**Background**

We run driver-training and racing centres and build our own simulators. Our present seats only tilt. We need a six-axis motion platform that carries a complete car cockpit with its driver and moves it in all six directions. We expect to build 40 a year. Our electrical shop supplies a separate cabinet for power and control.

**Goals**

- Carry 500 kg, centred 0.5 m above the deck.
- From its working height, one axis at a time: 250 mm each way in surge and sway, 150 mm in heave, 20 degrees in roll and pitch (a small shift of the deck is allowed), 25 degrees in yaw.
- Heave at 0.3 m/s sustained, and accelerate at 5 m/s².
- Hold the laden cockpit where it stands if the power fails.
- Survive one million full-travel sway cycles at full load without frame cracks.
- Look like the lower body of a racing car. Visitors will lean on its side.

**Constraints**

- Parked, the deck is at most 950 mm above the floor, so that drivers can climb in.
- Parked floor space: 2.3 by 2.2 m. We fence the moving area ourselves.
- At most 500 kg without cockpit and cabinet, for our hoist.
- Supply: 3 x 400/230 V, about 7 kW.
- The cockpit has a flat base of 1,200 by 1,650 mm and is held by M16 bolts. We drill it to suit the platform.
- Concrete floors, up to 8 mm out of level, with M16 anchors. Indoors, dusty.
- All lines to the cabinet must unplug for transport.
- Cost aim: 15,000 euros in parts and labour, without cockpit and cabinet.

## Design

**What the cockpit asks of the drives**

The moving load is 500 kg of cockpit and driver plus a deck frame that I put at 85 kg. The first choice is how to share it. Stacked slides and tilting frames are easy to control, but the heave stage would push all of it alone: 585 kg x (9.81 + 5) m/s² = 8.7 kN. It would also mean several kinds of drive. Six equal legs between base and deck share the load and are one design, built 240 times a year. That suits the cost aim, so I take a hexapod.

The lower joints lie in three pairs 730 mm from the centre, the upper ones in three pairs at 555 mm, turned by 60 degrees. Parked, a leg measures 822 mm between joint centres, 537 mm of it level. Working height is 200 mm above parked. From there, 250 mm of sway draws one leg out to 1,136 mm, which is 314 mm of stroke. I give each leg 350 mm, enough for 300 mm of sway.

**Motors folded back to keep the deck low**

A motor in line with its screw would be the simplest leg. It saves the 48 mm belt box but adds 176 mm of motor and about 45 mm of shaft and coupling, so the leg grows to some 995 mm. On the same joint circles the parked deck would rise from 828 to about 1,045 mm, over the limit of 950. So the motor lies beside the barrel, and a toothed belt joins them.

At the top of the required heave, 0.3 m/s asks 263 mm/s of a leg. I estimate that a leg must hold up to 2.2 kN at the end of an axis. A 1 kW servo gives 3.18 N m at 3,000 rpm. Driving a 10 mm lead screw directly, it would hold only 1.7 kN. With a 5 mm lead it would reach only 250 mm/s. A 10 mm lead behind 24 and 36 teeth moves 6.67 mm per motor turn. That gives 333 mm/s and 3.18 x 2π / 0.00667 x 0.85 = 2.55 kN for good, and 7.6 kN at the 9.5 N m peak.

The screw is rolled, 25 mm thick, and bought with its nut. Two angular-contact bearings hold its lower end. Its free end runs in a small ball bearing inside an acetal bush that slides in the hollow rod. The rod is C45 tube, turned, ground and chromed, and runs in a dry PTFE-lined bush. The piston rides on two guide bands in an 80 mm bore. The barrel is a 6063 extrusion, so sawing and end milling make most of it, and the slots for the limit switches come with the profile. Belt box and cover are milled from 6061 plate, since 240 a year doesn't call for a casting tool.

Software limits come first, then a magnetic switch at each end, then polyurethane buffers 4 mm past the stroke. At about 900 N/mm, a loaded leg at full speed squeezes the rear buffer some 13 mm, which makes 12 kN. I size the joint pins for that.

**Joints that must pass each other**

Ball-ended rod eyes would be cheap, but they swing only some 15 degrees, and the two hinges of an upper joint need 45 and 58 degrees from parked. I use universal joints: forks milled from quenched and tempered 42CrMo4 around a block that carries one long pin and two trunnions of 14 mm, running in sealed needle bearings. At 12 kN each pin end takes 6 kN, 9.15 mm out from where the block grips it. That is 55 N m, or about 209 MPa in the drilled trunnion. Case-hardened 16MnCr5 bears it and gives the needles a hard track.

The rod fork's ears are waisted where the other fork passes. Each side of a joint has 0.15 mm of end play. Less would risk binding, while more would be felt when a leg's force reverses.

Nothing keys the rod in its barrel. The two joints hold it against the screw's torque. They let it twist by up to 33 degrees, which moves the nut 0.9 mm, and the controller has to correct for that.

**Frames, and where the base flexes**

Both frames are sawn tube, welded in a jig. Solid plate, even at 12 mm, would weigh some 540 kg for the two and break the mass limit. The deck is a grid of tube 50 mm high, 1,200 by 1,650 mm, with eleven flush 6 mm plates drilled 18 mm for the M16 bolts. Plates of 12 mm under it carry the upper forks.

The base has fourteen tubes of 80 x 40 mm. Ten feet push into the middle of the wide faces, and those faces bend like plates at every stroke. I therefore use a 4 mm wall and weld each foot sleeve into both faces. I estimate 1.8 million full sway cycles at the worst weld. That stress goes roughly with the inverse square of the wall, and life with the cube of the stress, so 3 mm would leave about 0.3 million. Six more sleeves take the floor anchors' pull to the floor through shims, so the rails aren't crushed.

**A car body without moulds**

A moulded body would look smoother, but 40 sets a year would have to pay for its tools. Mine is 1.5 mm DC01 sheet, laser-cut, folded and welded into six sections that are screwed together. They stand 3 to 3.5 mm off the rails, and slotted brackets take up the scatter of both weldments. Behind the wheel disc an angle post backs the panel where visitors lean.

**Cables, assembly and service**

Each leg sends down a power, an encoder and a switch cable. One clip on the belt box and one on the base leave only a free loop to flex. The power and encoder cables end at sockets in the near front corner, fourteen in all with those for signals and host. The switch cables end at the motion board, in a small closed case behind that corner. None of these cables goes to the deck, which is earthed through the cockpit's own loom.

Legs are built on the bench and set into the levelled base one by one, each propped. The deck then hangs on a hoist while one rod at a time is run out into its fork and that joint is closed. Parked, a grease gun reaches the ball nut through a port in the barrel. The belt cover also carries the leg, so the deck must be propped before a belt is changed.

**Check against the brief**

- Payload: 2.55 kN rated against an estimated 2.2 kN. To be tested.
- Travel: met by leg length. Surge and sway reach 300 mm, heave 200 mm and yaw 32 degrees. Roll and pitch reach 20 degrees about the middle of the upper joints, and 25 with a small shift.
- Heave speed: met, 263 mm/s needed against 333.
- Acceleration: 585 x 14.8 / 6 / 0.78 = 1.85 kN a leg at the low end, or 2.3 N m, plus about 2 N m to spin up rotor and screw, against 9.5. To be tested.
- Power failure: met with whole belts, missed if one snaps. The 8 N m brakes hold 7.5 kN at the rod. They sit behind the belt, though, so a snapped belt frees its leg; belts go on the inspection list. Inspection won't catch every belt, so before release each screw must get a brake of its own, and a sensor that closes it when screw and motor no longer turn together. The brake's size and its place in the leg are still to be worked out, and how far a leg drops before it grips must be tested.
- Frame life: 1.8 million cycles estimated. To be tested.
- Deck height: 828 mm as drawn, against 950 mm. The legs have no room for the screw brakes yet; if these make each leg 50 mm longer, the deck rises to about 893 mm, and the feet may add 8 mm. The limit isn't shown to be kept until the brake's place is worked out.
- Floor space: met, about 2,015 x 1,905 mm over sockets and wheel disc, against 2,300 x 2,200 mm. That leaves 285 mm for the cabinet's plugs.
- Mass: met against 500 kg on an estimate of 390 kg, to which screw brakes and a thicker joist may add 20 kg. The first one will be weighed.
- Supply: six 1 kW motors, 0.24 kW of 24 V and some 0.12 kW for six screw brakes of 0.8 A leave 0.64 kW for losses. To be tested.
- Cockpit: met. The deck has the size of its base, 1,200 x 1,650 mm, and eleven 18 mm holes for the M16 bolts.
- Floor: met. The feet extend 11 mm where 8 mm are needed, and the anchors are M16.
- Dust: rod wipers, filtered breathers and sealed bearings. To be tested.
- Unplugging: met for the base, whose lines to the cabinet all end at the fourteen sockets. The cockpit's loom must get plugs too; it isn't in the model yet.
- Leaning visitors: to be tested.
- Car look: to be tested on visitors. Only one side has a wheel disc.
- Cost: not costed. Parts and labour must be priced against the 15,000 euros before release. One leg design, rolled screws, sawn tube and folded sheet serve it.

The tightest spots are at overrun. With all legs on their buffers I estimate 2 mm between passing forks, and 3 mm from motor plugs to the frames with the buffers squeezed. Both need checking on the first machine. A hard buffer hit is also the worst case for the steel. If the leg then leans 40 degrees along a joint's pin, 7.7 kN pushes one fork ear sideways, 42 mm above its root: 324 N m on 768 mm³ is 420 MPa. That would bend an ear of C45, which yields at some 370 MPa even when quenched and tempered, so the forks are of 42CrMo4, which yields at some 650 MPa. The 30 mm wide joist over two of the upper pads may yield at such a hit, and with a driver on the deck it mustn't give way. That need is missed: before release the joist must get a thicker wall of S355 steel, still to be worked out for that hit. The model doesn't show these changes yet: it still has the thinner joist, and it lacks the screw brakes and their sensors. If every width in a universal joint goes wrong together, that joint can still bind, so the tolerances of these widths must be worked out anew before release.

design.py (build123d, millimetres) builds the pieces and their assembly, and ends with product, the parts list, where each made piece names the folder of its shop programs. Its other words: bodies: what moves as one, the first standing still; joins: how the copies of a body hold; joints: a tree, each at 0 in the pose drawn; loops: pins that close a linkage; couples: gears, screws, belts and cables; cables: drawn only; order: each copy with the way it comes from, and how far; show: about six seconds of the product at work; carries: the load of its use; yearly: how many are made in a year; spec: the ratings, loads, sizes and flows of such a product; drives: what moves each axis; tools: tool points with their payload. Part 1 of 4:

FILE: design.py
"""Six-axis motion base for a car simulator: six folded-back electric cylinders between a welded base and a tube grid."""
import math
from collections import namedtuple
from itertools import combinations

from build123d import *


# ---------------------------------------------------------------- sizes
LEAD_IN = 0.5  # chamfer on bores, pilots and shaft ends
KEY_TIGHT = 0.04  # of keys in their shafts

# Base frame, of flat-lying tube
BASE_TUBE_W, BASE_TUBE_H, BASE_WALL, BASE_TUBE_R = 80, 40, 4, 8  # sleeves and pads flex the wall at every stroke
BASE_UNDER = 10  # room for the feet
BASE_TOP = BASE_UNDER + BASE_TUBE_H
BASE_L = 1990
INNER_RAIL_Y = 425
CROSS_MEMBER_X = (-350, 640)
LOWER_PAD_L, LOWER_PAD_W, LOWER_PAD_T, LOWER_PAD_TOP = 300, 235, 15, 40
SIDE_FOOT_X, INNER_FOOT_X, FRONT_FOOT_Y = (-850, -140, 850), -520, (-260, 260)
SIDE_ANCHOR_X, FRONT_ANCHOR_Y, ANCHOR_D, ANCHOR_SHIM = (-950, -40), (-175, 175), 18, 2  # M16 floor anchors, each beside a foot, pull on sleeves that are shimmed to the floor
FLUSH_D, FLUSH_L, FLUSH_SINK = 6, 13.5, 1  # countersunk M4 rivet nuts for the ducts, the cable clips and the front corners
FOOT_D, FOOT_T, FOOT_H, FOOT_THREAD = 60, 7, 80, 16
SLEEVE_HOLE, SLEEVE_D, SLEEVE_HEAD_D, SLEEVE_HEAD_H = 25, 24.8, 32, 4  # each sleeve is welded in both walls of its rail
BEARER_L, BEARER_W, BEARER_T, BEARER_X, BEARER_Y = 540, 40, 5, (660, 780), -665  # carry the motion board's case

# Surround
SHEET, BEND_R = 1.5, 1.5
BODY_L, BODY_W, HEM_Z = 2000, 1900, 3
WAIST_Z, FRONT_Z, REAR_Z, DECK_Z = 210, 285, 400, 330
CAP_W = 30
SIDE_SEAM_X, FRONT_SEAM_Y, SEAM_GAP = 457, 365, 0.5
WAIST_X, FRONT_SHOULDER_X, REAR_SHOULDER_X = 512, 587, 670
FRONT_WAIST_Y, FRONT_SHOULDER_Y = 420, 495
DECK_WAIST_Y, DECK_SHOULDER_Y, DECK_W = 690, 760, 46
COWL_LEAN, COWL_L, COWL_LIP = 32, 283, 20
WHEEL_D, WHEEL_T, WHEEL_X, WHEEL_Z = 540, 3, 181, 235
POST_W, POST_T, POST_H, POST_STUD_X, POST_STUD_H = 40, 3, 150, 22, (25, 135)  # the angle behind the wheel, for those who lean on it
STRAP_W, STRAP_H, STRAP_T, STRAP_Z = 44, 140, 4, 136
SEAM_SCREW_IN, SEAM_SCREW_Z, SEAM_HOLE, SEAM_SLOT = 10, (97, 175), 5, 7.5
CORNER_SCREW_X, CORNER_SCREW_Z = 975, 22
SKIN_GAP, PACKER_W = 3, 20  # the surround stands off the rails, and the slots of its brackets take up the scatter of both weldments
BRACKET_W, BRACKET_H, BRACKET_L, BRACKET_T, BRACKET_SLOT = 40, 40, 60, 3, 7
RIVET_D, RIVET_L, RIVET_HEAD_D, RIVET_HEAD_H = 9, 18, 13, 1.5  # M6 rivet nuts under the brackets
REAR_BRACKET_X, FRONT_BRACKET_X, FRONT_BRACKET_Y = (-740, -600), 700, 480
SIDE_RAIL_Y = BODY_W / 2 - SHEET - SKIN_GAP - BASE_TUBE_W / 2
END_RAIL_X = BASE_L / 2 - BASE_TUBE_W / 2
BRACKET_HOLE = SKIN_GAP + BASE_TUBE_W / 2

# Top frame; places in it are measured from its own middle
TUBE, SLIM_TUBE, TUBE_WALL, TUBE_R = 50, 30, 2.5, 4
TOP_L, TOP_W, TOP_X, TOP_Z = 1200, 1650, -20, 828
REAR_JOIST_X, SLIM_JOIST_X, FRONT_JOIST_X, SHORT_JOIST_X = -135, 225, 405, -440
NEAR_ROW, MIDDLE_ROW, FAR_ROW = -430, -45, 335
PAD_ROWS = (-610, -520, 420, 505)
REAR_ROWS, SEAT_ROWS, NOSE_ROW = (-640, 555), (-135, 45), 170
BRACE_RUN, BRACE_ANGLE = 175, 57
PLATE_T, PLATE_HOLE_D, PLATE_HOLE_IN = 6, 18, 55  # flush plates that the cockpit is bolted to, with M16
CORNER_PLATE_W, SEAT_PLATE_W, LONG_PLATE_L, NOSE_PLATE_Y = 70, 85, 340, -280
GUSSET_W, GUSSET_L, GUSSET_TIP = 100, 150, 35
UPPER_PAD_L, UPPER_PAD_W, UPPER_PAD_T = 260, 170, 12

# Universal joints; a fork's origin is the joint's centre
FORK_H, FORK_FLANGE, FORK_FLANGE_T, FORK_CORNER_R, FORK_BOLTS = 52, 72, 10, 8, 52
PILOT_HOLE, PILOT_D, PILOT_H = 20, 19.95, 3
EAR_W, EAR_T, EAR_LEAD = 32, 12, 1.5
WAIST_W, WAIST_DROP, WAIST_R = 20, 23, 12  # the rod fork's ears are narrowed where the other fork's ears pass them
CROSS_W, CROSS_T, CROSS_CORNER, CROSS_BORE = 41.8, 26, 5, 13.98  # the bore is P7, so that the pins are pressed in
WASHER_D, WASHER_T, END_PLAY = 26, 1.5, 0.15  # play between each thrust washer and its ear
NEEDLE_SIZE, NEEDLE_BORE, NEEDLE_W, NEEDLE_SEAT, NEEDLE_TIGHT = 14, 14.025, 14, 19.98, 0.04  # HK 1414 RS in an N6 seat; its drawn cup is oversize until it is pressed in
TRUNNION_D, TRUNNION_L, TIE_HOLE, TIE_PASS, TIE_SINK_D, TIE_TAP_L = 13.995, 29.5, 5.5, 6.5, 11.2, 12  # the pins are ground h6
EAR_IN = CROSS_W / 2 + WASHER_T + END_PLAY
EAR_OUT = EAR_IN + EAR_T
CROSS_PIN_L = 2 * TRUNNION_L + NEEDLE_SIZE
THROAT, HUB_H, HUB_D, HUB_TAPER = 39, 18, 38, 12
LUG_W, LUG_OUT, FORK_LOCK, FORK_LOCK_L, LOCK_PAD_D, LOCK_PAD_T = 22, 24, 10, 12, 8, 2  # the lock screw presses a brass pad on the stud's thread
STUD_THREAD, STUD_L, FINE_PITCH = 24, 18, 1.5
SHIM_D, SHIM_BORE, SHIM_T = 35, 25, 1  # DIN 988; up to 1.5 more is added, so that the rod's fork comes tight with the nut's nipple facing the grease port
SHIM_LAND_D, SHIM_LAND_H = 24.8, 0.8  # centres it on the stud

# Hexapod: three pairs of joints below, three above, turned 60 degrees
CENTRE_X = 33
LOWER_RADIUS, LOWER_GAP, UPPER_RADIUS, UPPER_GAP = 730, 170, 555, 130
LOWER_Z = LOWER_PAD_TOP + FORK_H
UPPER_Z = TOP_Z - TUBE - UPPER_PAD_T - FORK_H
STROKE = 350  # from parked

# Cylinder; x points to the motor, z along the leg
BOX_W, BOX_NOSE, BOX_H, BOX_CORNER, BOX_ROOF, COVER_T = 110, 178, 48, 4, 8, 12
POCKET_W, MOTOR_POCKET_L, MOTOR_POCKET_W, POCKET_R, COVER_LIP = 86, 104, 99, 6.5, 3
COVER_SCREWS = [(x, side * y) for x, y in ((-49, 28), (30, 49), (171, 36)) for side in (-1, 1)]
BOX_SEAM, BOX_SEAM_W, BOX_SEAM_DEPTH = 12, 1, 0.5
LEG_CLIP_X, BOX_TAP_H, BOX_TAP_L, BOX_DRILL_L = 46, 26, 7.5, 10  # M4 in the box's walls, for the cables' clip on either flank and the switches' splitter on its back
CENTRES, TENSION = 112, 4  # between the pulleys, for a stock belt of 375; the motor slides TENSION in all
BARREL_W, BARREL_L, BARREL_BORE, BARREL_CORNER, TIE_SQUARE, TIE_DEPTH = 95, 575, 80, 6, 72, 24
RIB_Y, RIB_W, RIB_DEPTH = (-31, -15, 15, 31), 3, 0.4
SLOT_Y, SLOT_W, SLOT_DEPTH, SLOT_MOUTH, SLOT_LIP = 15, 6.4, 4.6, 5.2, 1.3  # the usual T-slot for cylinder switches, one for each, in the face away from the motor
WINDOW_W, WINDOW_L, WINDOW_DEPTH = 8, 34, 2  # the lips are milled away at each slot's lower end, where its switch goes in and comes out
GREASE_WINDOW, NIPPLE_THREAD, NIPPLE_L = 11, 6, 6  # parked, a grease gun reaches the nut's nipple through the barrel's port and the piston's window
SPIGOT_D = 79.7  # the barrel's screws are tightened with the rod run in, so that the screw centres itself
HOUSING_T, HOUSING_SPIGOT_H, HOUSING_PILOT_HOLE, HOUSING_PILOT_D, HOUSING_PILOT_H, HOUSING_NECK = 20, 23, 60, 59.95, 4, 40
BEARING_BORE, BEARING_D, BEARING_W, BEARING_FLOOR = 20, 47, 14, 2  # 7204 B, back to back
RING_THREAD, RING_H, RING_BORE, RING_PINS, RING_PIN_D, RELIEF = 50, 13, 36, 42, 3, 3
LOCKNUT_D, LOCKNUT_H = 32, 6  # KM 4
CAP_T, CAP_BOSS_D, CAP_BOSS_H, CAP_SPIGOT_H, CAP_LAND_D, CAP_SINK_D, CAP_SINK_H = 26, 70, 3, 14, 51, 14, 9
BUSH_SEAT, BUSH_TIGHT, BUSH_BORE, BUSH_L = 55, 0.04, 50.05, 30  # ISO 3547 in an H7 seat; it is oversize until it is pressed in, and runs dry on its PTFE lining
WIPER_D, WIPER_TIGHT, WIPER_H = 60, 0.04, 7  # its case is oversize until it is pressed in
VENT_D, AIRWAY_X, AIRWAY_D, BREATHER_THREAD, BREATHER_H, BREATHER_L = 4, 34, 6, 10, 11, 6  # a rod at full speed pumps 50 litres of air a minute
AIR_SLOT_DEPTH = 4  # leads the air out from under the buffer
# A buffer, of 85 Shore A polyurethane, gives 900 N/mm. A loaded leg at full speed (56 J) squeezes the front one 11 with 10 kN, and with its load the rear one 13 with 12 kN;
# screw and bearing bear 30 kN, the belt 15. The front one fills 56% of its room, and 81% when squeezed
BUFFER_D, BUFFER_BORE, BUFFER_L, BUFFER_GAP = 76, 60, 36, 4  # with the gap, a leg overruns its stroke by 17 at most
BUFFER_LIP_D, BUFFER_LIP_H = 60.6, 3  # it is stretched over this lip
SCREW_D, SCREW_LEAD, SCREW_L, JOURNAL_D, JOURNAL_L, TIP_L = 25, 10, 515, 15, 30, 22
COLLAR_D, COLLAR_H = 28, 8  # shrunk on the screw and ground with its journal: the shoulder for the bearings
NUT_BORE, NUT_D, NUT_L, NUT_FLANGE_D, NUT_FLANGE_T, NUT_BOLTS = 27, 40, 70, 62, 12, 51  # DIN 69051
NUT_HOLE_ANGLES = (112.5, 157.5, 202.5, 292.5, 337.5, 22.5)  # its hole pattern 1, with the grease hole at 180
PISTON_D, PISTON_L, PISTON_RECESS_D, PISTON_RECESS_H = 79, 114, 63, 19
BAND_D, BAND_SEAT, BAND_W, BAND_H, MAGNET_SEAT, MAGNET_W, MAGNET_H = 79.8, 76.7, 10, (22, 98), 73, 32, 40
ROD_BORE, ROD_SIZE, ROD_D, ROD_FLATS, ROD_FLATS_L = 38, 50, 49.92, 46, 15  # 49.96 over the chrome
ROD_THREAD, ROD_THREAD_L, ROD_PILOT_HOLE, ROD_PILOT_D, ROD_PILOT_L = 48, 20, 45, 44.95, 9
PLUG_THREAD, PLUG_THREAD_L, PLUG_PILOT_HOLE, PLUG_PILOT_D, PLUG_PILOT_L, PLUG_HEAD = 40, 18, 41, 40.95, 16, 12
PLUG_LOCK, PLUG_LOCK_IN, LOCK_GROOVE_D, LOCK_GROOVE_W = 4, 8, 38, 5  # a set screw in the rod's flat locks the rod end
TIP_BUSH_D, TIP_BUSH_BORE, TIP_BUSH_SEAT, TIP_BUSH_L, TIP_BUSH_GAP = 37.7, 22, 23.92, 15, 1
TIP_BEARING_D, TIP_BEARING_W, TIP_RACE, TIP_SHOULDER_D = 24, 5, (17.9, 18.4), 17  # 6802
CLIP_GROOVE, CLIP_T, CLIP_GAP = 12, 1.3, 0.3
MOTOR_TEETH, SCREW_TEETH, BELT_PITCH, BELT_W, BELT_BACK, BELT_CORD, PULLEY_W, PULLEY_FLANGE = 24, 36, 5, 25, 1.5, 0.6, 30, 2  # AT5
MOTOR_W, MOTOR_L, MOTOR_FLANGE_T, MOTOR_BOLTS, MOTOR_PILOT, MOTOR_PILOT_H = 100, 140, 11, 115, 95, 5
SHAFT_D, SHAFT_L, ENCODER_D, ENCODER_H, ENCODER_RIBS = 22, 45, 72, 36, 24
END_COVER_T, END_SCREWS, NAME_PLATE = 10, 91, (40, 26, 42)  # the plate's width, its length and its middle up from the flange
CORNER_RIB_D, CORNER_RIB_AT, SOCKET_SCREWS = 8, 46.5, 32  # a round rib runs down each corner, over the end cover's screw
POWER_SOCKET, ENCODER_SOCKET = (62, 86), (52, 158)  # out from the motor's axis, up from its flange
PLUG_D, ELBOW_OUT, ELBOW_DROP = 28, 45, 80  # MS 3108 elbow, shell 20
# The power and the encoder elbow, leg by leg, are swung uphill so far that plugs and cables clear the surround and the top frame even with the buffers squeezed
PLUG_SWINGS = ((0, -30), (60, 40), (0, -30), (60, 40), (60, 40), (60, 40))
STRIP_L, STRIP_W, STRIP_T = 98, 16, 12
SWITCH_L, SWITCH_PAST, SWITCH_REACH = 29, 1, MAGNET_W / 2 - 1  # a switch opens 1 past its end of the stroke and stays open for twice its reach, 14 beyond the squeezed buffer
SPLITTER_W, SPLITTER_H, SPLITTER_T, SPLITTER_HOLES, SPLITTER_DROP, SPLITTER_BOOT = 44, 28, 14, 24, 20, 10
SENSOR_THREAD, SENSOR_THREAD_L, SENSOR_PLUG_D, SENSOR_PLUG_L = 8, 6, 10, 28  # M8 plugs, IEC 61076-2-104

# Stations along a leg, from the centre of its lower joint
BOX_Z = FORK_H + COVER_T
ROOF_Z = BOX_Z + BOX_H - BOX_ROOF
HOUSING_Z = BOX_Z + BOX_H
BEARING_Z = HOUSING_Z + BEARING_FLOOR
SHOULDER_Z = BEARING_Z + 2 * BEARING_W
BARREL_Z = HOUSING_Z + HOUSING_T
CAP_Z = BARREL_Z + BARREL_L
REAR_BUFFER_Z = BARREL_Z + HOUSING_SPIGOT_H - BUFFER_LIP_H
FRONT_BUFFER_Z = CAP_Z - CAP_SPIGOT_H + BUFFER_LIP_H - BUFFER_L
PISTON_Z = REAR_BUFFER_Z + BUFFER_L + BUFFER_GAP
NUT_Z = PISTON_Z + PISTON_RECESS_H
ROD_Z = PISTON_Z + PISTON_L
TIP_Z = SHOULDER_Z + SCREW_L
TIP_BEARING_Z = TIP_Z + TIP_BUSH_GAP + TIP_BUSH_L - TIP_BEARING_W
GREASE_Z = NUT_Z - NUT_FLANGE_T / 2
PULLEY_Z = ROOF_Z - PULLEY_W - 2 * PULLEY_FLANGE
MOTOR_BOLT = MOTOR_BOLTS / 2 * math.sqrt(0.5)
MAGNET_Z = PISTON_Z + MAGNET_H + MAGNET_W / 2
SWITCHES = [(-SLOT_Y, MAGNET_Z - SWITCH_PAST - SWITCH_REACH), (SLOT_Y, MAGNET_Z + STROKE + SWITCH_PAST + SWITCH_REACH)]  # y and z of the one for "in" and the one for "out"
SLOT_COVER_Z, SLOT_COVER_L = 200, 395  # keeps the upper switch's lead in its slot
BOX_TAP_Z = BOX_Z + BOX_TAP_H
SPLITTER_X, SPLITTER_Z = -(BOX_W + SPLITTER_T) / 2, BOX_TAP_Z + SPLITTER_DROP

# Wiring ducts
DUCT_W, DUCT_H, DUCT_WALL, DUCT_SLOT, DUCT_PITCH = 60, 48, 2, 5, 12.5
NEAR_DUCT, FAR_DUCT, DUCT_SCREW_X = (-160, 950), (-378, 872), (-100, 300, 750)
FAR_OPENING, FRONT_OPENING = (-270, -130), (865, 945)  # fingers broken out for the cables

# The motion board's case, behind the near corner, and the sockets for the control cabinet's cables in that corner's front
CASE_X, CASE_Y, CASE_L, CASE_W, CASE_H, CASE_FLANGE = 720, -720, 240, 180, 70, 18
CASE_FLOOR = BASE_UNDER + SHEET
CASE_SCREW_Y, LID_SCREWS = (-820, -620), (CASE_W - CASE_FLANGE - 2, 180)
GLANDS, GLAND_PITCH, GLAND_Z, GLAND_THREAD, GLAND_HOLE, GLAND_IN, GLAND_OUT, GLAND_NUT_H = 9, 24, 56, 12, 12.3, 8, 22, 4
BOARD_L, BOARD_W, BOARD_T, BOARD_R, BOARD_X, BOARD_HOLES, STANDOFF_H = 120, 100, 1.6, 2, 705, (110, 90), 10
BOARD_PLUGS = {**{f"limit {k + 1}": (-40 + 16 * k, -42) for k in range(6)}, "supply": (-42, 41), "bus": (-10, 42), "host": (10, 42), "stop": (36, 42), "drives": (39, -10)}
SOCKET_THREAD, SOCKET_HOLE, SOCKET_L, SOCKET_Y, SOCKET_PITCH, SOCKET_Z = 25, 25.5, 30, -600, 45, (90, 135)
SOCKET_ROWS = [[(SOCKET_Y - SOCKET_PITCH * k, z) for k in range(7)] for z in SOCKET_Z]
SOCKETS = {"Power socket": SOCKET_ROWS[0][:6], "Encoder socket": SOCKET_ROWS[1][:6], "Signal socket": SOCKET_ROWS[0][6:], "Host socket": SOCKET_ROWS[1][6:]}
CORNER_STUD, BASE_STUD = (-848, 190), (940, -848)  # for earth: y and z in the front corner, x and y on the base
POWER_CABLE, ENCODER_CABLE, LIMIT_CABLE, SWITCH_CABLE, SIGNAL_CABLE = 9, 6.5, 4, 3, 6
CLIP_BORE, CLIP_W, CLIP_WALL, CLIP_TAB = 16, 12, 2, 16  # one P-clip holds the three cables of a leg on its belt box, another on the base
PAD_CLIP, RAIL_CLIP_X, FRONT_CLIP_X, FRONT_CLIP_Y = (75, 14), -235, 930, (-330, -110)  # on a pad: out from the joints and to the side
LOOPED = (0,)  # the near rear leg's cables hang in a loop round its belt box
BOOT_RUN, CLIP_RUN = (45, 35), 55  # the power and the encoder cable run straight so far from their boots, and all three so far before a clip
# The rear legs' power and encoder cables pass round the box's nose by these corners; y counts uphill
CABLE_LOOPS = {0: ([(200, 70, 50)], [(215, -70, 30), (170, 55, -10), (150, 105, 70)]), 2: ([(200, 85, 70), (135, 75, 150)], [(200, -50, 105), (195, 60, 115), (130, 66, 170)])}

# ---------------------------------------------------------------- the legs' places
X, Y, Z = Vector(1, 0, 0), Vector(0, 1, 0), Vector(0, 0, 1)
CENTRE = Vector(CENTRE_X, 0, 0)
STANDING = (Align.CENTER, Align.CENTER, Align.MIN)
HANGING = (Align.CENTER, Align.CENTER, Align.MAX)
Leg = namedtuple("Leg", "turn hand lower upper plane level tilt radial swing")


def about_centre(turn, *point):
    return CENTRE + Vector(*point).rotate(Axis.Z, turn)


def lay_leg(turn, hand):
    """level and tilt are the lower joint's axes, radial and swing the upper one's; the motor stands midway between level and tilt."""
    lower = about_centre(turn, LOWER_RADIUS, -hand * LOWER_GAP / 2, LOWER_Z)
    upper = about_centre(turn - 60 * hand, UPPER_RADIUS, hand * UPPER_GAP / 2, UPPER_Z)
    along = (upper - lower).normalized()
    level = Z.cross(along).normalized() * hand
    tilt = along.cross(level) * hand
    radial = X.rotate(Axis.Z, turn - 60 * hand)
    return Leg(turn, hand, lower, upper, Plane(lower, level + tilt, along), level, tilt, radial, radial.cross(along).normalized())


LEGS = [lay_leg(turn, hand) for turn, hand in ((240, 1), (240, -1), (120, -1), (120, 1), (0, 1), (0, -1))]
LEG_L = (LEGS[0].upper - LEGS[0].lower).length
ROD_L = round(LEG_L - THROAT - HUB_H - SHIM_T - PLUG_HEAD - ROD_Z)
PLUG_Z = ROD_Z + ROD_L


def pad_clip(leg):
    return Plane(about_centre(leg.turn, LOWER_RADIUS + PAD_CLIP[0], -leg.hand * PAD_CLIP[1], LOWER_PAD_TOP), X.rotate(Axis.Z, leg.turn) * -leg.hand, Z)


CLIPS = [Plane((RAIL_CLIP_X, -INNER_RAIL_Y, BASE_TOP), X, Z), *map(pad_clip, LEGS[1:4]), *(Plane((FRONT_CLIP_X, y, BASE_TOP), -Y, Z) for y in FRONT_CLIP_Y)]


# ---------------------------------------------------------------- shapes that many pieces share
def outline(corners, plane=Plane.XY):
    """A face through corners (u, v) or (u, v, radius)."""
    points = [Vector(*corner[:2]) for corner in corners]
    ends, edges = [], []
    for k, corner in enumerate(corners):
        back, on = ((points[j % len(points)] - points[k]).normalized() for j in (k - 1, k + 1))
        radius, half = (corner[2] if len(corner) > 2 else 0), math.radians(back.get_angle(on)) / 2
        ends.append([points[k] + way * (radius / math.tan(half)) for way in (back, on)])
        if radius:
            crown = points[k] + (back + on).normalized() * (radius / math.sin(half) - radius)
            edges.append(Edge.make_three_point_arc(ends[k][0], crown, ends[k][1]))
    edges += [Edge.make_line(a[1], b[0]) for a, b in zip(ends, ends[1:] + ends[:1]) if (a[1] - b[0]).length > 1e-6]
    return Face(Wire.combine(edges)[0]).moved(plane.location)


def folded(path, plane=Plane.XY, thickness=SHEET, radius=BEND_R):
    """The section of bent sheet whose face follows path; the metal lies to the right of it."""
    points = [Vector(*p) for p in path]
    ways = [(b - a).normalized() for a, b in zip(points, points[1:])]
    face, back = [], []
    for point, before, after in zip(points, ways[:1] + ways, ways + ways[-1:]):
        turn = before.cross(after).Z
        inside = point + (before + after).cross(Z) * (thickness / (1 + before.dot(after)))
        radii = (0, 0) if abs(turn) < 1e-9 else (radius, radius + thickness) if turn > 0 else (radius + thickness, radius)
        face.append((point.X, point.Y, radii[0]))
        back.append((inside.X, inside.Y, radii[1]))
    return outline(face + back[::-1], plane)


def turned(outside, inside=None):
    """The half section of a round piece; both lists are (diameter, z) from its lower end up."""
    inside = inside or [(0, outside[0][1]), (0, outside[-1][1])]
    return outline([(d / 2, z) for d, z in outside + inside[::-1]], Plane.XZ)


def step(d, low, high, lead=(0, 0)):
    """One diameter of a turned piece, with a chamfer at either end (negative in a bore)."""
    start = [(d - 2 * lead[0], low), (d, low + abs(lead[0]))] if lead[0] else [(d, low)]
    end = [(d, high - abs(lead[1])), (d - 2 * lead[1], high)] if lead[1] else [(d, high)]
    return start + end


def octagon(width, corner, nose=None):
    """A square, or one drawn out to x = nose, with its corners cut."""
    half, front = width / 2, nose or width / 2
    side = [(front, half - corner), (front - corner, half), (corner - half, half), (-half, half - corner)]
    return side + [(x, -y) for x, y in side[::-1]]


def polar(radius, angle):
    return radius * math.cos(math.radians(angle)), radius * math.sin(math.radians(angle))


def grid(length, width=None):
    return [(i * length / 2, j * (width or length) / 2) for i in (-1, 1) for j in (-1, 1)]


def tube(length, width, height, wall, radius, mitres=(0, 0)):
    """Box tube along x about its middle; a mitre moves an end by its tangent times y."""
    start, end = (math.tan(math.radians(m)) * width for m in mitres)
    with BuildPart() as part:
        with BuildSketch(Plane.YZ):
            RectangleRounded(width, height, radius)
            RectangleRounded(width - 2 * wall, height - 2 * wall, radius - wall, mode=Mode.SUBTRACT)
        extrude(amount=length / 2 + 2 * width, both=True)
        plan = [(-length / 2 - start, -width), (length / 2 - end, -width), (length / 2 + end, width), (-length / 2 + start, width)]
        extrude(outline(plan), amount=height, both=True, mode=Mode.INTERSECT)
    return part.part


def plate(corners, thickness, holes=()):
    """A flat piece on z = 0; holes are (x, y, diameter)."""
    with BuildPart() as part:
        extrude(outline(corners), amount=thickness, dir=Z)
        for x, y, d in holes:
            with Locations((x, y)):
                Cylinder(d / 2, thickness, align=STANDING, mode=Mode.SUBTRACT)
    return part.part


def oblong(length, width, radius=0):
    return [(i * length / 2, j * width / 2, radius) for i, j in ((-1, -1), (1, -1), (1, 1), (-1, 1))]


def lathe(outside, inside=None):
    with BuildPart() as part:
        revolve(turned(outside, inside), Axis.Z)
    return part.part


# ---------------------------------------------------------------- base frame
END_RAIL_L = 2 * SIDE_RAIL_Y - BASE_TUBE_W
INNER_RAIL_L = BASE_L - 2 * BASE_TUBE_W
CROSS_MEMBER_L = 2 * INNER_RAIL_Y - BASE_TUBE_W
SIDE_STUB_L = SIDE_RAIL_Y - INNER_RAIL_Y - BASE_TUBE_W
FRONT_PAD_AT = Vector((INNER_RAIL_L - LOWER_PAD_W) / 2, 0)
SIDE_PAD_AT = about_centre(120, LOWER_RADIUS, 0)
# Holes of the rails as (x, y, diameter): through both walls, or in the upper wall for a rivet nut
SIDE_RAIL_HOLES = [(x, 0, SLEEVE_HOLE) for x in SIDE_FOOT_X + SIDE_ANCHOR_X]
SIDE_RAIL_TAPS = [(x, 0, RIVET_D) for x in (*REAR_BRACKET_X, FRONT_BRACKET_X)]
FRONT_RAIL_HOLES = [(y, 0, SLEEVE_HOLE) for y in FRONT_FOOT_Y + FRONT_ANCHOR_Y]
FRONT_RAIL_TAPS = ([(side * FRONT_BRACKET_Y, END_RAIL_X + BRACKET_HOLE + SHEET - BODY_L / 2, RIVET_D) for side in (-1, 1)]
                   + [(y, END_RAIL_X - FRONT_CLIP_X - CLIP_TAB, FLUSH_D) for y in FRONT_CLIP_Y])
INNER_RAIL_HOLES = [(INNER_FOOT_X, 0, SLEEVE_HOLE)]
INNER_RAIL_TAPS = [(x, 0, FLUSH_D) for x in DUCT_SCREW_X] + [(RAIL_CLIP_X, CLIP_TAB, FLUSH_D)]
BEARER_TAPS = [(y - BEARER_Y, 0, 4) for y in CASE_SCREW_Y]


def rivet_hole(d, face):
    """A rivet nut's hole, from a tube's middle out to its face."""
    return lathe(step(d, 0, face, (0, -FLUSH_SINK * (d == FLUSH_D))))


def rail(length, holes=(), taps=(), flank_tap=None):
    with BuildPart() as part:
        add(tube(length, BASE_TUBE_W, BASE_TUBE_H, BASE_WALL, BASE_TUBE_R))
        for x, y, d in holes:
            with Locations((x, y)):
                Hole(d / 2)
        for x, y, d in taps:
            add(Pos(x, y) * rivet_hole(d, BASE_TUBE_H / 2), mode=Mode.SUBTRACT)
        for turn in (-90, 90) if flank_tap else ():
            add(Location(flank_tap, (turn, 0, 0)) * rivet_hole(FLUSH_D, BASE_TUBE_W / 2), mode=Mode.SUBTRACT)
    return part.part


FLANK_TAP = (CORNER_SCREW_X, 0, CORNER_SCREW_Z - BASE_UNDER - BASE_TUBE_H / 2)


def make_side_rail():
    return rail(BASE_L, SIDE_RAIL_HOLES, SIDE_RAIL_TAPS, FLANK_TAP)


def make_front_rail():
    return rail(END_RAIL_L, FRONT_RAIL_HOLES, FRONT_RAIL_TAPS)


def make_rear_rail():
    return rail(END_RAIL_L)


def make_inner_rail():
    return rail(INNER_RAIL_L, INNER_RAIL_HOLES, INNER_RAIL_TAPS)


def make_cross_member():
    return rail(CROSS_MEMBER_L)


def make_side_stub():
    return rail(SIDE_STUB_L)


def make_front_stub():
    return rail(LOWER_PAD_W)


def make_bearer():
    return plate(oblong(BEARER_L, BEARER_W), BEARER_T, BEARER_TAPS)


POST_HOLE, POST_SINK_D = 6, 9  # the countersink clears the stud's flange


def make_post():
    section = [(0, 0), (POST_W, 0), (POST_W, POST_T), (POST_T, POST_T), (POST_T, POST_W), (0, POST_W)]
    with BuildPart() as part:
        extrude(outline(section), amount=POST_H, dir=Z)
        with Locations(*(Location((POST_STUD_X, 0, h), (90, 0, 0)) for h in POST_STUD_H)):
            CounterSinkHole(POST_HOLE / 2, POST_SINK_D / 2, counter_sink_angle=90)
    return part.part


def fork_seats(seats):
    """For each fork (centre, way of its ears): the pilot hole and four M8."""
    holes = []
    for centre, ears in seats:
        bolts = [centre + ears * u + Z.cross(ears) * v for u, v in grid(FORK_BOLTS)]
        holes += [(centre.X, centre.Y, PILOT_HOLE)] + [(p.X, p.Y, 8) for p in bolts]
    return holes


FRONT_PAD_HOLES = fork_seats((leg.lower - FRONT_PAD_AT, leg.level) for leg in LEGS[4:])
SIDE_PAD_HOLES = (fork_seats((leg.lower - SIDE_PAD_AT, leg.level) for leg in LEGS[2:4])
                  + [(p.X, p.Y, 4) for p in (clip.from_local_coords((0, CLIP_TAB, 0)) - SIDE_PAD_AT for clip in CLIPS[2:4])])
UPPER_PAD_HOLES = fork_seats((Y * side * UPPER_GAP / 2, X) for side in (-1, 1))


def make_front_pad():
    return plate(oblong(LOWER_PAD_W, LOWER_PAD_L, 6), LOWER_PAD_T, FRONT_PAD_HOLES)


def make_side_pad():
    """The near one is the far one turned over."""
    return plate(oblong(LOWER_PAD_L, LOWER_PAD_W, 6), LOWER_PAD_T, SIDE_PAD_HOLES)


ANCHOR_END = ANCHOR_SHIM - BASE_TOP
SLEEVE_OUTSIDE, ANCHOR_OUTSIDE = (step(SLEEVE_D, end, 0, (1, 0)) + step(SLEEVE_HEAD_D, 0, SLEEVE_HEAD_H, (0, LEAD_IN)) for end in (-BASE_TUBE_H, ANCHOR_END))


def make_foot_sleeve():
    return lathe(SLEEVE_OUTSIDE, step(FOOT_THREAD, -BASE_TUBE_H, SLEEVE_HEAD_H))


def make_anchor_sleeve():
    """It takes the anchor's pull down to the floor, so that the rail isn't crushed."""
    return lathe(ANCHOR_OUTSIDE, step(ANCHOR_D, ANCHOR_END, SLEEVE_HEAD_H))


def make_foot():
    with BuildPart() as part:
        revolve(turned(step(FOOT_D, 0, FOOT_T, (0, 4)) + step(FOOT_THREAD, FOOT_T, FOOT_H, (0, 1))), Axis.Z)
        extrude(hexagon(8, FOOT_H), amount=-6, mode=Mode.SUBTRACT)
    return part.part


# ---------------------------------------------------------------- top frame
GRID_X, GRID_Y = TOP_L / 2 - TUBE, TOP_W / 2 - TUBE  # inside of the edge tubes
BAYS = {  # between which faces the rungs of a bay lie, and their rows
    "Rear rung": (-GRID_X, REAR_JOIST_X - TUBE / 2, (NEAR_ROW, FAR_ROW, *REAR_ROWS)),
    "Seat rung": (SHORT_JOIST_X + TUBE / 2, REAR_JOIST_X - TUBE / 2, SEAT_ROWS),
    "Middle rung": (REAR_JOIST_X + TUBE / 2, SLIM_JOIST_X - SLIM_TUBE / 2, (NEAR_ROW, FAR_ROW, MIDDLE_ROW)),
    "Front rung": (SLIM_JOIST_X + SLIM_TUBE / 2, FRONT_JOIST_X - TUBE / 2, (NEAR_ROW, FAR_ROW, MIDDLE_ROW, *PAD_ROWS)),
    "Nose rung": (FRONT_JOIST_X + TUBE / 2, GRID_X, (NEAR_ROW, FAR_ROW, MIDDLE_ROW, *PAD_ROWS, NOSE_ROW))}
NEAR_FACE, FAR_FACE = NEAR_ROW + TUBE / 2, FAR_ROW - TUBE / 2
JOIST_FACE, SLIM_FACE, NOSE_FACE = BAYS["Rear rung"][1], BAYS["Middle rung"][1], BAYS["Nose rung"][0]
SEAT_PLATE_L, NOSE_PLATE_W = SEAT_ROWS[0] - TUBE / 2 - NEAR_FACE, GRID_X - NOSE_FACE
GRID = {  # what each copy covers: x0, x1, y0, y1
    "Side tube": [(-GRID_X, GRID_X, y, y + TUBE) for y in (-TOP_W / 2, GRID_Y)],
    "End tube": [(x, x + TUBE, -TOP_W / 2, TOP_W / 2) for x in (-TOP_L / 2, GRID_X)],
    "Joist": [(x - TUBE / 2, x + TUBE / 2, -GRID_Y, GRID_Y) for x in (REAR_JOIST_X, FRONT_JOIST_X)],
    "Slim joist": [(SLIM_FACE, SLIM_FACE + SLIM_TUBE, -GRID_Y, GRID_Y)],
    "Short joist": [(SHORT_JOIST_X - TUBE / 2, SHORT_JOIST_X + TUBE / 2, NEAR_FACE, FAR_FACE)],
    **{name: [(x0, x1, y - TUBE / 2, y + TUBE / 2) for y in rows] for name, (x0, x1, rows) in BAYS.items()},
    "Near corner plate": [(-GRID_X, CORNER_PLATE_W - GRID_X, -GRID_Y, REAR_ROWS[0] - TUBE / 2)],
    "Far corner plate": [(-GRID_X, CORNER_PLATE_W - GRID_X, REAR_ROWS[1] + TUBE / 2, GRID_Y)],
    "Long plate": [(-GRID_X, SEAT_PLATE_W - GRID_X, NEAR_FACE, NEAR_FACE + LONG_PLATE_L)],
    "Seat plate": [(JOIST_FACE - SEAT_PLATE_W, JOIST_FACE, NEAR_FACE, NEAR_FACE + SEAT_PLATE_L), (-GRID_X, SEAT_PLATE_W - GRID_X, FAR_FACE - SEAT_PLATE_L, FAR_FACE)],
    "Short plate": [(JOIST_FACE - SEAT_PLATE_W, JOIST_FACE, FAR_ROW + TUBE / 2, REAR_ROWS[1] - TUBE / 2)],
    "Nose plate": [(NOSE_FACE, GRID_X, y, y + NOSE_PLATE_W) for y in (-GRID_Y, NOSE_PLATE_Y - NOSE_PLATE_W / 2, GRID_Y - NOSE_PLATE_W)],
    "Gusset": [(SLIM_FACE - GUSSET_W, SLIM_FACE, y + TUBE / 2, y + TUBE / 2 + GUSSET_L) for y in (NEAR_ROW, FAR_ROW)]}
BRACE_L = BRACE_RUN / math.cos(math.radians(BRACE_ANGLE))
GRID_TUBES = {  # length along the middle, width, mitres
    "Side tube": (TOP_L - TUBE, TUBE, (45, -45)), "End tube": (TOP_W - TUBE, TUBE, (45, -45)),
    "Joist": (2 * GRID_Y, TUBE, (0, 0)), "Slim joist": (2 * GRID_Y, SLIM_TUBE, (0, 0)), "Short joist": (FAR_FACE - NEAR_FACE, TUBE, (0, 0)),
    **{name: (x1 - x0, TUBE, (0, 0)) for name, (x0, x1, _) in BAYS.items()},
    "Brace": (BRACE_L, TUBE, (BRACE_ANGLE - 90, BRACE_ANGLE))}


def grid_tube(name):
    length, width, mitres = GRID_TUBES[name]
    return tube(length, width, TUBE, TUBE_WALL, TUBE_R, mitres)


def cockpit_plate(name, hole_in=PLATE_HOLE_IN):
    x0, x1, y0, y1 = GRID[name][0]
    return plate(oblong(x1 - x0, y1 - y0, 3), PLATE_T, [(0, hole_in - (y1 - y0) / 2, PLATE_HOLE_D)])


def make_side_tube():
    return grid_tube("Side tube")


def make_end_tube():
    return grid_tube("End tube")


def make_joist():
    return grid_tube("Joist")


def make_slim_joist():
    return grid_tube("Slim joist")


def make_short_joist():
    return grid_tube("Short joist")


def make_rear_rung():
    return grid_tube("Rear rung")


def make_seat_rung():
    return grid_tube("Seat rung")


def make_middle_rung():
    return grid_tube("Middle rung")


def make_front_rung():
    return grid_tube("Front rung")


def make_nose_rung():
    return grid_tube("Nose rung")


def make_brace():
    return grid_tube("Brace")


def make_near_corner_plate():
    return cockpit_plate("Near corner plate", 85)


def make_far_corner_plate():
    return cockpit_plate("Far corner plate", 110)


def make_long_plate():
    return cockpit_plate("Long plate", 205)


def make_seat_plate():
    return cockpit_plate("Seat plate")


def make_short_plate():
    return cockpit_plate("Short plate", 120)


def make_nose_plate():
    return cockpit_plate("Nose plate", NOSE_PLATE_W / 2)


def make_gusset():
    x, y = GUSSET_W / 2, GUSSET_L / 2
    corners = [(-x, -y, 3), (x, -y, 3), (x, y, 3), (x - GUSSET_TIP, y, 20), (-x, GUSSET_TIP - y, 20)]
    return plate(corners, PLATE_T, [(x - GUSSET_TIP, PLATE_HOLE_IN - y, PLATE_HOLE_D)])


def make_upper_pad():
    return plate(oblong(UPPER_PAD_W, UPPER_PAD_L, 15), UPPER_PAD_T, UPPER_PAD_HOLES)


# ---------------------------------------------------------------- surround
HALF_L, HALF_W, SEAM_X, SEAM_Y = BODY_L / 2, BODY_W / 2, SIDE_SEAM_X + SEAM_GAP, FRONT_SEAM_Y + SEAM_GAP
# The top edges, each from left to right
REAR_EDGE = [(DECK_W - HALF_L, REAR_Z), (-REAR_SHOULDER_X, REAR_Z), (-WAIST_X, WAIST_Z), (-SEAM_X, WAIST_Z)]
FRONT_EDGE = [(SEAM_X, WAIST_Z), (WAIST_X, WAIST_Z), (FRONT_SHOULDER_X, FRONT_Z), (HALF_L - CAP_W, FRONT_Z)]
NOSE_EDGE = [(SEAM_Y, WAIST_Z), (FRONT_WAIST_Y, WAIST_Z), (FRONT_SHOULDER_Y, FRONT_Z), (HALF_W - SHEET, FRONT_Z)]
DECK_HALF = [(DECK_WAIST_Y, DECK_Z), (DECK_SHOULDER_Y, REAR_Z), (HALF_W - SHEET, REAR_Z)]
DECK_EDGE = [(-y, z) for y, z in DECK_HALF[::-1]] + DECK_HALF
LEAN = math.radians(COWL_LEAN)


def eased(edge):
    """An edge whose inner corners are rounded like the strip that lies behind it."""
    return [edge[0], *((u, v, BEND_R + SHEET) for u, v in edge[1:-1]), edge[-1]]


def make_rear_side():
    corners = [(-HALF_L, HEM_Z), (-HALF_L, REAR_Z), *eased(REAR_EDGE)[1:], (-SEAM_X, HEM_Z)]
    with BuildPart() as part:
        with BuildSketch():
            add(outline(corners[::-1]))
            with Locations(*((-SIDE_SEAM_X - SEAM_SCREW_IN, z) for z in SEAM_SCREW_Z)):
                SlotOverall(SEAM_SLOT, SEAM_HOLE, mode=Mode.SUBTRACT)
        extrude(amount=SHEET, dir=Z)
    return part.part


def make_rear_wall():
    return plate([(DECK_EDGE[0][0], HEM_Z), *eased(DECK_EDGE), (DECK_EDGE[-1][0], HEM_Z)], SHEET)


def cap_strip(edge, corner=0):
    """corner: the last end is cut away by so much on both sides, to clear the bend of the front corner."""
    with BuildPart() as part:
        extrude(folded(edge), amount=CAP_W - SHEET, dir=Z)
        if corner:
            tip = part.edges().filter_by(Axis.Y).group_by(Axis.X)[-1]
            chamfer(tip, corner)
    return part.part


def make_rear_strip():
    return cap_strip(REAR_EDGE)


def make_front_strip():
    return cap_strip(FRONT_EDGE)


def make_nose_strip():
    return cap_strip(NOSE_EDGE, BEND_R)


def make_deck():
    """z is its width, which grows down the two ramps as the cowl leans out."""
    narrow = DECK_W - SHEET
    wide = narrow + (REAR_Z - DECK_Z) * math.tan(LEAN)
    ramp, bend = math.dist(*DECK_HALF[:2]), BEND_R + SHEET
    with BuildPart() as part:
        extrude(folded(DECK_EDGE), amount=wide, dir=Z)
        for side in (-1, 1):
            up = Vector(side * (DECK_SHOULDER_Y - DECK_WAIST_Y), REAR_Z - DECK_Z).normalized()
            plane = Plane((side * DECK_WAIST_Y, DECK_Z, 0), up, up.cross(Z))
            extrude(outline([(bend, wide), (ramp - bend, narrow), (BODY_W, narrow), (BODY_W, wide)], plane), amount=HALF_W - DECK_WAIST_Y, both=True, mode=Mode.SUBTRACT)
    return part.part


def make_cowl():
    """The sloping panel under the deck; y runs down the slope from its top edge, and its face is z = 0."""
    drop = (REAR_Z - DECK_Z) / math.cos(LEAN)
    waist, shoulder = DECK_WAIST_Y + SHEET, DECK_SHOULDER_Y + SHEET
    with BuildPart() as part:
        extrude(folded([(0, 0), (COWL_L, 0), (COWL_L, -COWL_LIP)], Plane.YZ), amount=HALF_W - SHEET, both=True)
        extrude(outline([(-shoulder, 0), (-waist, drop, 3), (waist, drop, 3), (shoulder, 0)]), amount=SHEET, both=True, mode=Mode.SUBTRACT)
    return part.part


def front_corner(holes=()):
    """The far corner, in the frame of the whole machine."""
    with BuildPart() as part:
        extrude(folded([(SEAM_X, HALF_W), (HALF_L, HALF_W), (HALF_L, SEAM_Y)], Plane.XY.offset(HEM_Z)), amount=FRONT_Z - HEM_Z, dir=Z)
        for edge, plane in ((FRONT_EDGE, Plane.XZ.offset(-HALF_W)), (NOSE_EDGE, Plane.YZ.offset(HALF_L))):
            extrude(outline([*eased(edge)[:2], edge[2], (edge[0][0], FRONT_Z)], plane), amount=SHEET, both=True, mode=Mode.SUBTRACT)
        with BuildSketch(Plane.XZ.offset(-HALF_W)):
            with Locations(*((SIDE_SEAM_X + SEAM_SCREW_IN, z) for z in SEAM_SCREW_Z)):
                SlotOverall(SEAM_SLOT, SEAM_HOLE)
            with Locations((CORNER_SCREW_X, CORNER_SCREW_Z)):
                Circle(SEAM_HOLE / 2)
        extrude(amount=SHEET, mode=Mode.SUBTRACT)
        with BuildSketch(Plane.YZ.offset(HALF_L)):
            with Locations(*((FRONT_SEAM_Y + SEAM_SCREW_IN, z) for z in SEAM_SCREW_Z)):
                SlotOverall(SEAM_SLOT, SEAM_HOLE)
            for y, z, d in holes:
                with Locations((abs(y), z)):
                    Circle(d / 2)
        extrude(amount=-SHEET, mode=Mode.SUBTRACT)
    return part.part


def make_far_corner():
    return front_corner()


def make_near_corner():
    """It carries the sockets and an earth stud"""
    return mirror(front_corner([(y, z, SOCKET_HOLE) for row in SOCKET_ROWS for y, z in row] + [(*CORNER_STUD, 5)]), Plane.XZ)


def middle_panel(half):
    """Its face is y = 0, and its flange points to +y."""
    with BuildPart() as part:
        extrude(folded([(0, HEM_Z), (0, WAIST_Z), (CAP_W, WAIST_Z)], Plane.YZ), amount=half, both=True)
    return part.part


def make_side_panel():
    return middle_panel(SIDE_SEAM_X)


def make_front_panel():
    return middle_panel(FRONT_SEAM_Y)


STRAP_TAPS = [(SEAM_SCREW_IN, z - STRAP_Z, 4) for z in SEAM_SCREW_Z]


def make_strap():
    return plate(oblong(STRAP_W, STRAP_H, 3), STRAP_T, STRAP_TAPS)


def make_wheel():
    with BuildPart() as part:
        with BuildSketch():
            Circle(WHEEL_D / 2)
            split(bisect_by=Plane.XZ.offset(WHEEL_Z - HEM_Z), keep=Keep.BOTTOM)
        extrude(amount=WHEEL_T)
    return part.part

def make_bracket():
    """Its back is y = 0 and its sole z = 0."""
    with BuildPart() as part:
        extrude(folded([(BRACKET_L, 0), (0, 0), (0, BRACKET_H)], Plane.YZ, BRACKET_T, BRACKET_T), amount=BRACKET_W / 2, both=True)
        with BuildSketch():
            with Locations((0, BRACKET_HOLE)):
                SlotCenterToCenter(2 * SKIN_GAP, BRACKET_SLOT, rotation=90)
        extrude(amount=BRACKET_T, mode=Mode.SUBTRACT)
    return part.part


def make_packer():
    """Fills the gap to the rail behind a front corner's screw."""
    return plate(oblong(PACKER_W, PACKER_W, 3), SKIN_GAP, [(0, 0, SEAM_HOLE)])


# ---------------------------------------------------------------- universal joints
def ears(root):
    """The side view of a fork's ear, from its root up round the centre."""
    return outline([(-EAR_W / 2, root), (EAR_W / 2, root), (EAR_W / 2, EAR_W / 2, EAR_W / 2), (-EAR_W / 2, EAR_W / 2, EAR_W / 2)], Plane.YZ)


def ear_gap(root):
    """The front view of the room between the ears, with a lead-in for the cross and its washers."""
    side = [(EAR_IN, root), (EAR_IN, EAR_W / 2 - EAR_LEAD), (EAR_IN + EAR_LEAD, EAR_W / 2)]
    return outline(side + [(-x, z) for x, z in side[::-1]], Plane.XZ)


def ear_bores():
    """Both needle seats, each with a lead-in from outside."""
    return outline([(x, d / 2) for d, x in [(0, -EAR_OUT), *step(NEEDLE_SEAT, -EAR_OUT, EAR_OUT, (-LEAD_IN, -LEAD_IN)), (0, EAR_OUT)]])


def make_flange_fork():
    with BuildPart() as part:
        extrude(ears(-FORK_H), amount=EAR_OUT, both=True)
        extrude(ear_gap(-FORK_H), amount=EAR_W, both=True, mode=Mode.SUBTRACT)
        with BuildSketch(Plane.XY.offset(-FORK_H)):
            RectangleRounded(FORK_FLANGE, FORK_FLANGE, FORK_CORNER_R)
            with Locations(*grid(FORK_BOLTS)):
                Circle(9 / 2, mode=Mode.SUBTRACT)
        extrude(amount=FORK_FLANGE_T)
        revolve(turned(step(PILOT_D, -FORK_H - PILOT_H, -FORK_H, (LEAD_IN, 0))), Axis.Z)
        revolve(ear_bores(), Axis.X, mode=Mode.SUBTRACT)
    return part.part


FORK_LOCK_Z = -THROAT - HUB_H / 2


def make_rod_fork():
    """Its solid hub is screwed down on the rod end's shoulder with 120 N m, ten times the ball screw's peak torque; a screw in its lug locks it."""
    sole, shoulder = -THROAT - HUB_H, HUB_TAPER - THROAT - HUB_H
    with BuildPart() as part:
        extrude(ears(sole), amount=EAR_OUT, both=True)
        extrude(ear_gap(-THROAT), amount=EAR_W, both=True, mode=Mode.SUBTRACT)
        with BuildSketch(Plane.YZ):
            with Locations((0, -WAIST_DROP)), GridLocations(WAIST_W + 2 * WAIST_R, 0, 2, 1):
                Circle(WAIST_R)
        extrude(amount=EAR_OUT, both=True, mode=Mode.SUBTRACT)
        for side in (-1, 1):
            heel = [(side * EAR_OUT, shoulder), (side * EAR_OUT, sole), (side * (EAR_OUT - HUB_TAPER), sole)]
            extrude(outline(heel, Plane.XZ), amount=EAR_W, both=True, mode=Mode.SUBTRACT)
        with BuildSketch(Plane.XY.offset(sole)) as hub:
            Rectangle(2 * (EAR_OUT - HUB_TAPER), EAR_W)
            Circle(HUB_D / 2)
            Rectangle(LUG_W, LUG_OUT, align=(Align.CENTER, Align.MIN))
            fillet(hub.vertices().filter_by(lambda v: v.Y < 0 and abs(v.X) < LUG_W / 2 + 1), 8)
        extrude(amount=HUB_H)
        with Locations((0, 0, sole)):
            Cylinder(STUD_THREAD / 2, HUB_H, align=STANDING, mode=Mode.SUBTRACT)
        with Locations(Location((0, 0, FORK_LOCK_Z), (-90, 0, 0))):
            Cylinder(FORK_LOCK / 2, LUG_OUT, align=STANDING, mode=Mode.SUBTRACT)
        revolve(ear_bores(), Axis.X, mode=Mode.SUBTRACT)
    return part.part


def make_lock_pad():
    return lathe(step(LOCK_PAD_D, 0, LOCK_PAD_T))


def make_fork_shim():
    return lathe(step(SHIM_D, 0, SHIM_T), step(SHIM_BORE, 0, SHIM_T))


CROSS_ARMS = [Rot(0, 0, turn) * Rot(0, 90, 0) for turn in (0, 180, 90, 270)]


def make_cross():
    """The block of a pin-and-block joint: the cross pin runs through it along y, and two trunnions butt on that pin along x."""
    bore = lathe(step(CROSS_BORE, -CROSS_W / 2, CROSS_W / 2, (-LEAD_IN, -LEAD_IN)))
    with BuildPart() as part:
        extrude(outline(octagon(CROSS_W, CROSS_CORNER)), amount=CROSS_T / 2, both=True)
        for arm in CROSS_ARMS[::2]:
            add(arm * bore, mode=Mode.SUBTRACT)
    return part.part


CROSS_PIN_OUTSIDE = step(TRUNNION_D, -CROSS_PIN_L / 2, CROSS_PIN_L / 2, (LEAD_IN, LEAD_IN))
TRUNNION_OUTSIDE = step(TRUNNION_D, 0, TRUNNION_L, (LEAD_IN, LEAD_IN))


def make_cross_pin():
    """The needles run on its ends. A drift in its hole clocks it as it is pressed in, and the tie screw passes there."""
    with BuildPart() as part:
        revolve(turned(CROSS_PIN_OUTSIDE), Axis.Z)
        with Locations(Rot(0, 90, 0)):
            Hole(TIE_PASS / 2)
    return part.part


def make_trunnion():
    """It takes the tie screw's head; z = 0 bears on the cross pin."""
    return lathe(TRUNNION_OUTSIDE, step(TIE_HOLE, 0, TRUNNION_L, (0, (TIE_HOLE - TIE_SINK_D) / 2)))


def make_tapped_trunnion():
    return lathe(TRUNNION_OUTSIDE, step(5, 0, TIE_TAP_L) + step(4.2, TIE_TAP_L, TRUNNION_L))


def make_needle_bearing():
    """Its seal faces out, and the thrust washer covers its other end."""
    return lathe(step(NEEDLE_SEAT + NEEDLE_TIGHT, 0, NEEDLE_W, (LEAD_IN, LEAD_IN)), step(NEEDLE_BORE, 0, NEEDLE_W))


def make_thrust_washer():
    return lathe(step(WASHER_D, 0, WASHER_T), step(NEEDLE_SIZE + 0.2, 0, WASHER_T))


# ---------------------------------------------------------------- cylinder
MOTOR_HOLES = [(CENTRES + x, y) for x, y in grid(2 * MOTOR_BOLT)]
COVER_FORK_HOLES = fork_seats([(Vector(0, 0), (X + Y).normalized())])[1:]
COVER_TAP_L = 13
BOX_TAPS = [(Vector(LEG_CLIP_X, side * BOX_W / 2, BOX_TAP_H), Y * -side) for side in (-1, 1)] + [(Vector(-BOX_W / 2, side * SPLITTER_HOLES / 2, BOX_TAP_H), X) for side in (-1, 1)]


def make_belt_box():
    """Open below; z = 0 is its rim."""
    back, waist, front = POCKET_W / 2, CENTRES - MOTOR_POCKET_L / 2, CENTRES + MOTOR_POCKET_L / 2
    side = [(-back, back), (waist, back), (waist, MOTOR_POCKET_W / 2), (front, MOTOR_POCKET_W / 2)]
    side = [(x, y, POCKET_R if k != 1 else 0) for k, (x, y) in enumerate(side)]
    with BuildPart() as part:
        extrude(outline(octagon(BOX_W, BOX_CORNER, BOX_NOSE)), amount=BOX_H, dir=Z)
        extrude(outline(side + [(x, -y, r) for x, y, r in side[::-1]]), amount=BOX_H - BOX_ROOF, dir=Z, mode=Mode.SUBTRACT)
        with BuildSketch(Plane.XY.offset(BOX_H)):
            with Locations(*grid(TIE_SQUARE)):
                Circle(9 / 2)
            with Locations((CENTRES, 0)):
                SlotCenterToCenter(TENSION, MOTOR_PILOT)
            with Locations(*MOTOR_HOLES):
                SlotCenterToCenter(TENSION, 9)
        extrude(amount=-BOX_ROOF, mode=Mode.SUBTRACT)
        revolve(turned(step(HOUSING_PILOT_HOLE, BOX_H - BOX_ROOF, BOX_H, (0, -LEAD_IN))), Axis.Z, mode=Mode.SUBTRACT)
        with Locations(*COVER_SCREWS):
            Cylinder(5 / 2, COVER_TAP_L, align=STANDING, mode=Mode.SUBTRACT)
            Cylinder(4.2 / 2, COVER_TAP_L + 3, align=STANDING, mode=Mode.SUBTRACT)
        with Locations(*(Plane(at, z_dir=way).location for at, way in BOX_TAPS)):
            Cylinder(4 / 2, BOX_TAP_L, align=STANDING, mode=Mode.SUBTRACT)
            Cylinder(3.3 / 2, BOX_DRILL_L, align=STANDING, mode=Mode.SUBTRACT)
        with BuildSketch(Plane.XY.offset(BOX_H - BOX_SEAM)):
            add(outline(octagon(BOX_W, BOX_CORNER, BOX_NOSE)))
            offset(amount=-BOX_SEAM_DEPTH, mode=Mode.SUBTRACT)
        extrude(amount=BOX_SEAM_W, mode=Mode.SUBTRACT)
    return part.part


COVER_SINK_D, COVER_SINK_H = 9.5, 5.5


def make_belt_cover():
    """The lower fork is bolted under it; its lip locates it in the box."""
    with BuildPart() as part:
        extrude(outline(octagon(BOX_W, BOX_CORNER, BOX_NOSE)), amount=COVER_T, dir=Z)
        with BuildSketch(Plane.XY.offset(COVER_T)):
            RectangleRounded(POCKET_W - 0.2, POCKET_W - 0.2, POCKET_R + 1)
        extrude(amount=COVER_LIP)
        chamfer(part.edges().group_by(Axis.Z)[-1], LEAD_IN)
        with Locations(*((x, y) for x, y, _ in COVER_FORK_HOLES)):
            Hole(8 / 2)
        with Locations(*COVER_SCREWS):
            Hole(5.5 / 2)
            Cylinder(COVER_SINK_D / 2, COVER_SINK_H, align=STANDING, mode=Mode.SUBTRACT)
        revolve(turned(step(PILOT_HOLE, 0, PILOT_H + 1, (-LEAD_IN, 0))), Axis.Z, mode=Mode.SUBTRACT)
    return part.part


STRIP_TAPS = [(side * MOTOR_BOLT, 0, 8) for side in (-1, 1)]


def make_nut_strip():
    return plate(oblong(STRIP_L, STRIP_W, 6), STRIP_T, STRIP_TAPS)


BLANK_D = 127  # the round that the square flanges are milled from
HOUSING_H, SEAT_TOP = HOUSING_T + HOUSING_SPIGOT_H, BEARING_FLOOR + 2 * BEARING_W
HOUSING_OUTSIDE = (step(HOUSING_PILOT_D, -HOUSING_PILOT_H, 0, (LEAD_IN, 0)) + step(BLANK_D, 0, HOUSING_T) + step(SPIGOT_D, HOUSING_T, HOUSING_H - BUFFER_LIP_H, (0, 1))
                   + step(BUFFER_LIP_D, HOUSING_H - BUFFER_LIP_H, HOUSING_H, (0, LEAD_IN)))
HOUSING_INSIDE = (step(HOUSING_NECK, -HOUSING_PILOT_H, BEARING_FLOOR) + step(BEARING_D, BEARING_FLOOR, SEAT_TOP, (0, -LEAD_IN))
                  + step(RING_THREAD + 0.5, SEAT_TOP, SEAT_TOP + RELIEF) + step(RING_THREAD, SEAT_TOP + RELIEF, HOUSING_H))


def make_bearing_housing():
    with BuildPart() as part:
        revolve(turned(HOUSING_OUTSIDE, HOUSING_INSIDE), Axis.Z)
        extrude(outline(octagon(BARREL_W, BARREL_CORNER)), amount=HOUSING_H, both=True, mode=Mode.INTERSECT)
        with Locations(*grid(TIE_SQUARE)):
            Hole(9 / 2)
    return part.part


RING_OUTSIDE = step(BEARING_D - 0.5, 0, RELIEF) + step(RING_THREAD, RELIEF, RING_H - 0.2, (1, 1))
RING_INSIDE = step(HOUSING_NECK, 0, 1) + step(RING_BORE, 1, RING_H - 0.2)
RING_PIN_L = 6


def make_bearing_ring():
    """Clamps the outer rings; a pin spanner turns it."""
    with BuildPart() as part:
        revolve(turned(RING_OUTSIDE, RING_INSIDE), Axis.Z)
        with Locations((0, 0, RING_OUTSIDE[-1][1])), PolarLocations(RING_PINS / 2, 2):
            Cylinder(RING_PIN_D / 2, RING_PIN_L, align=HANGING, mode=Mode.SUBTRACT)
    return part.part
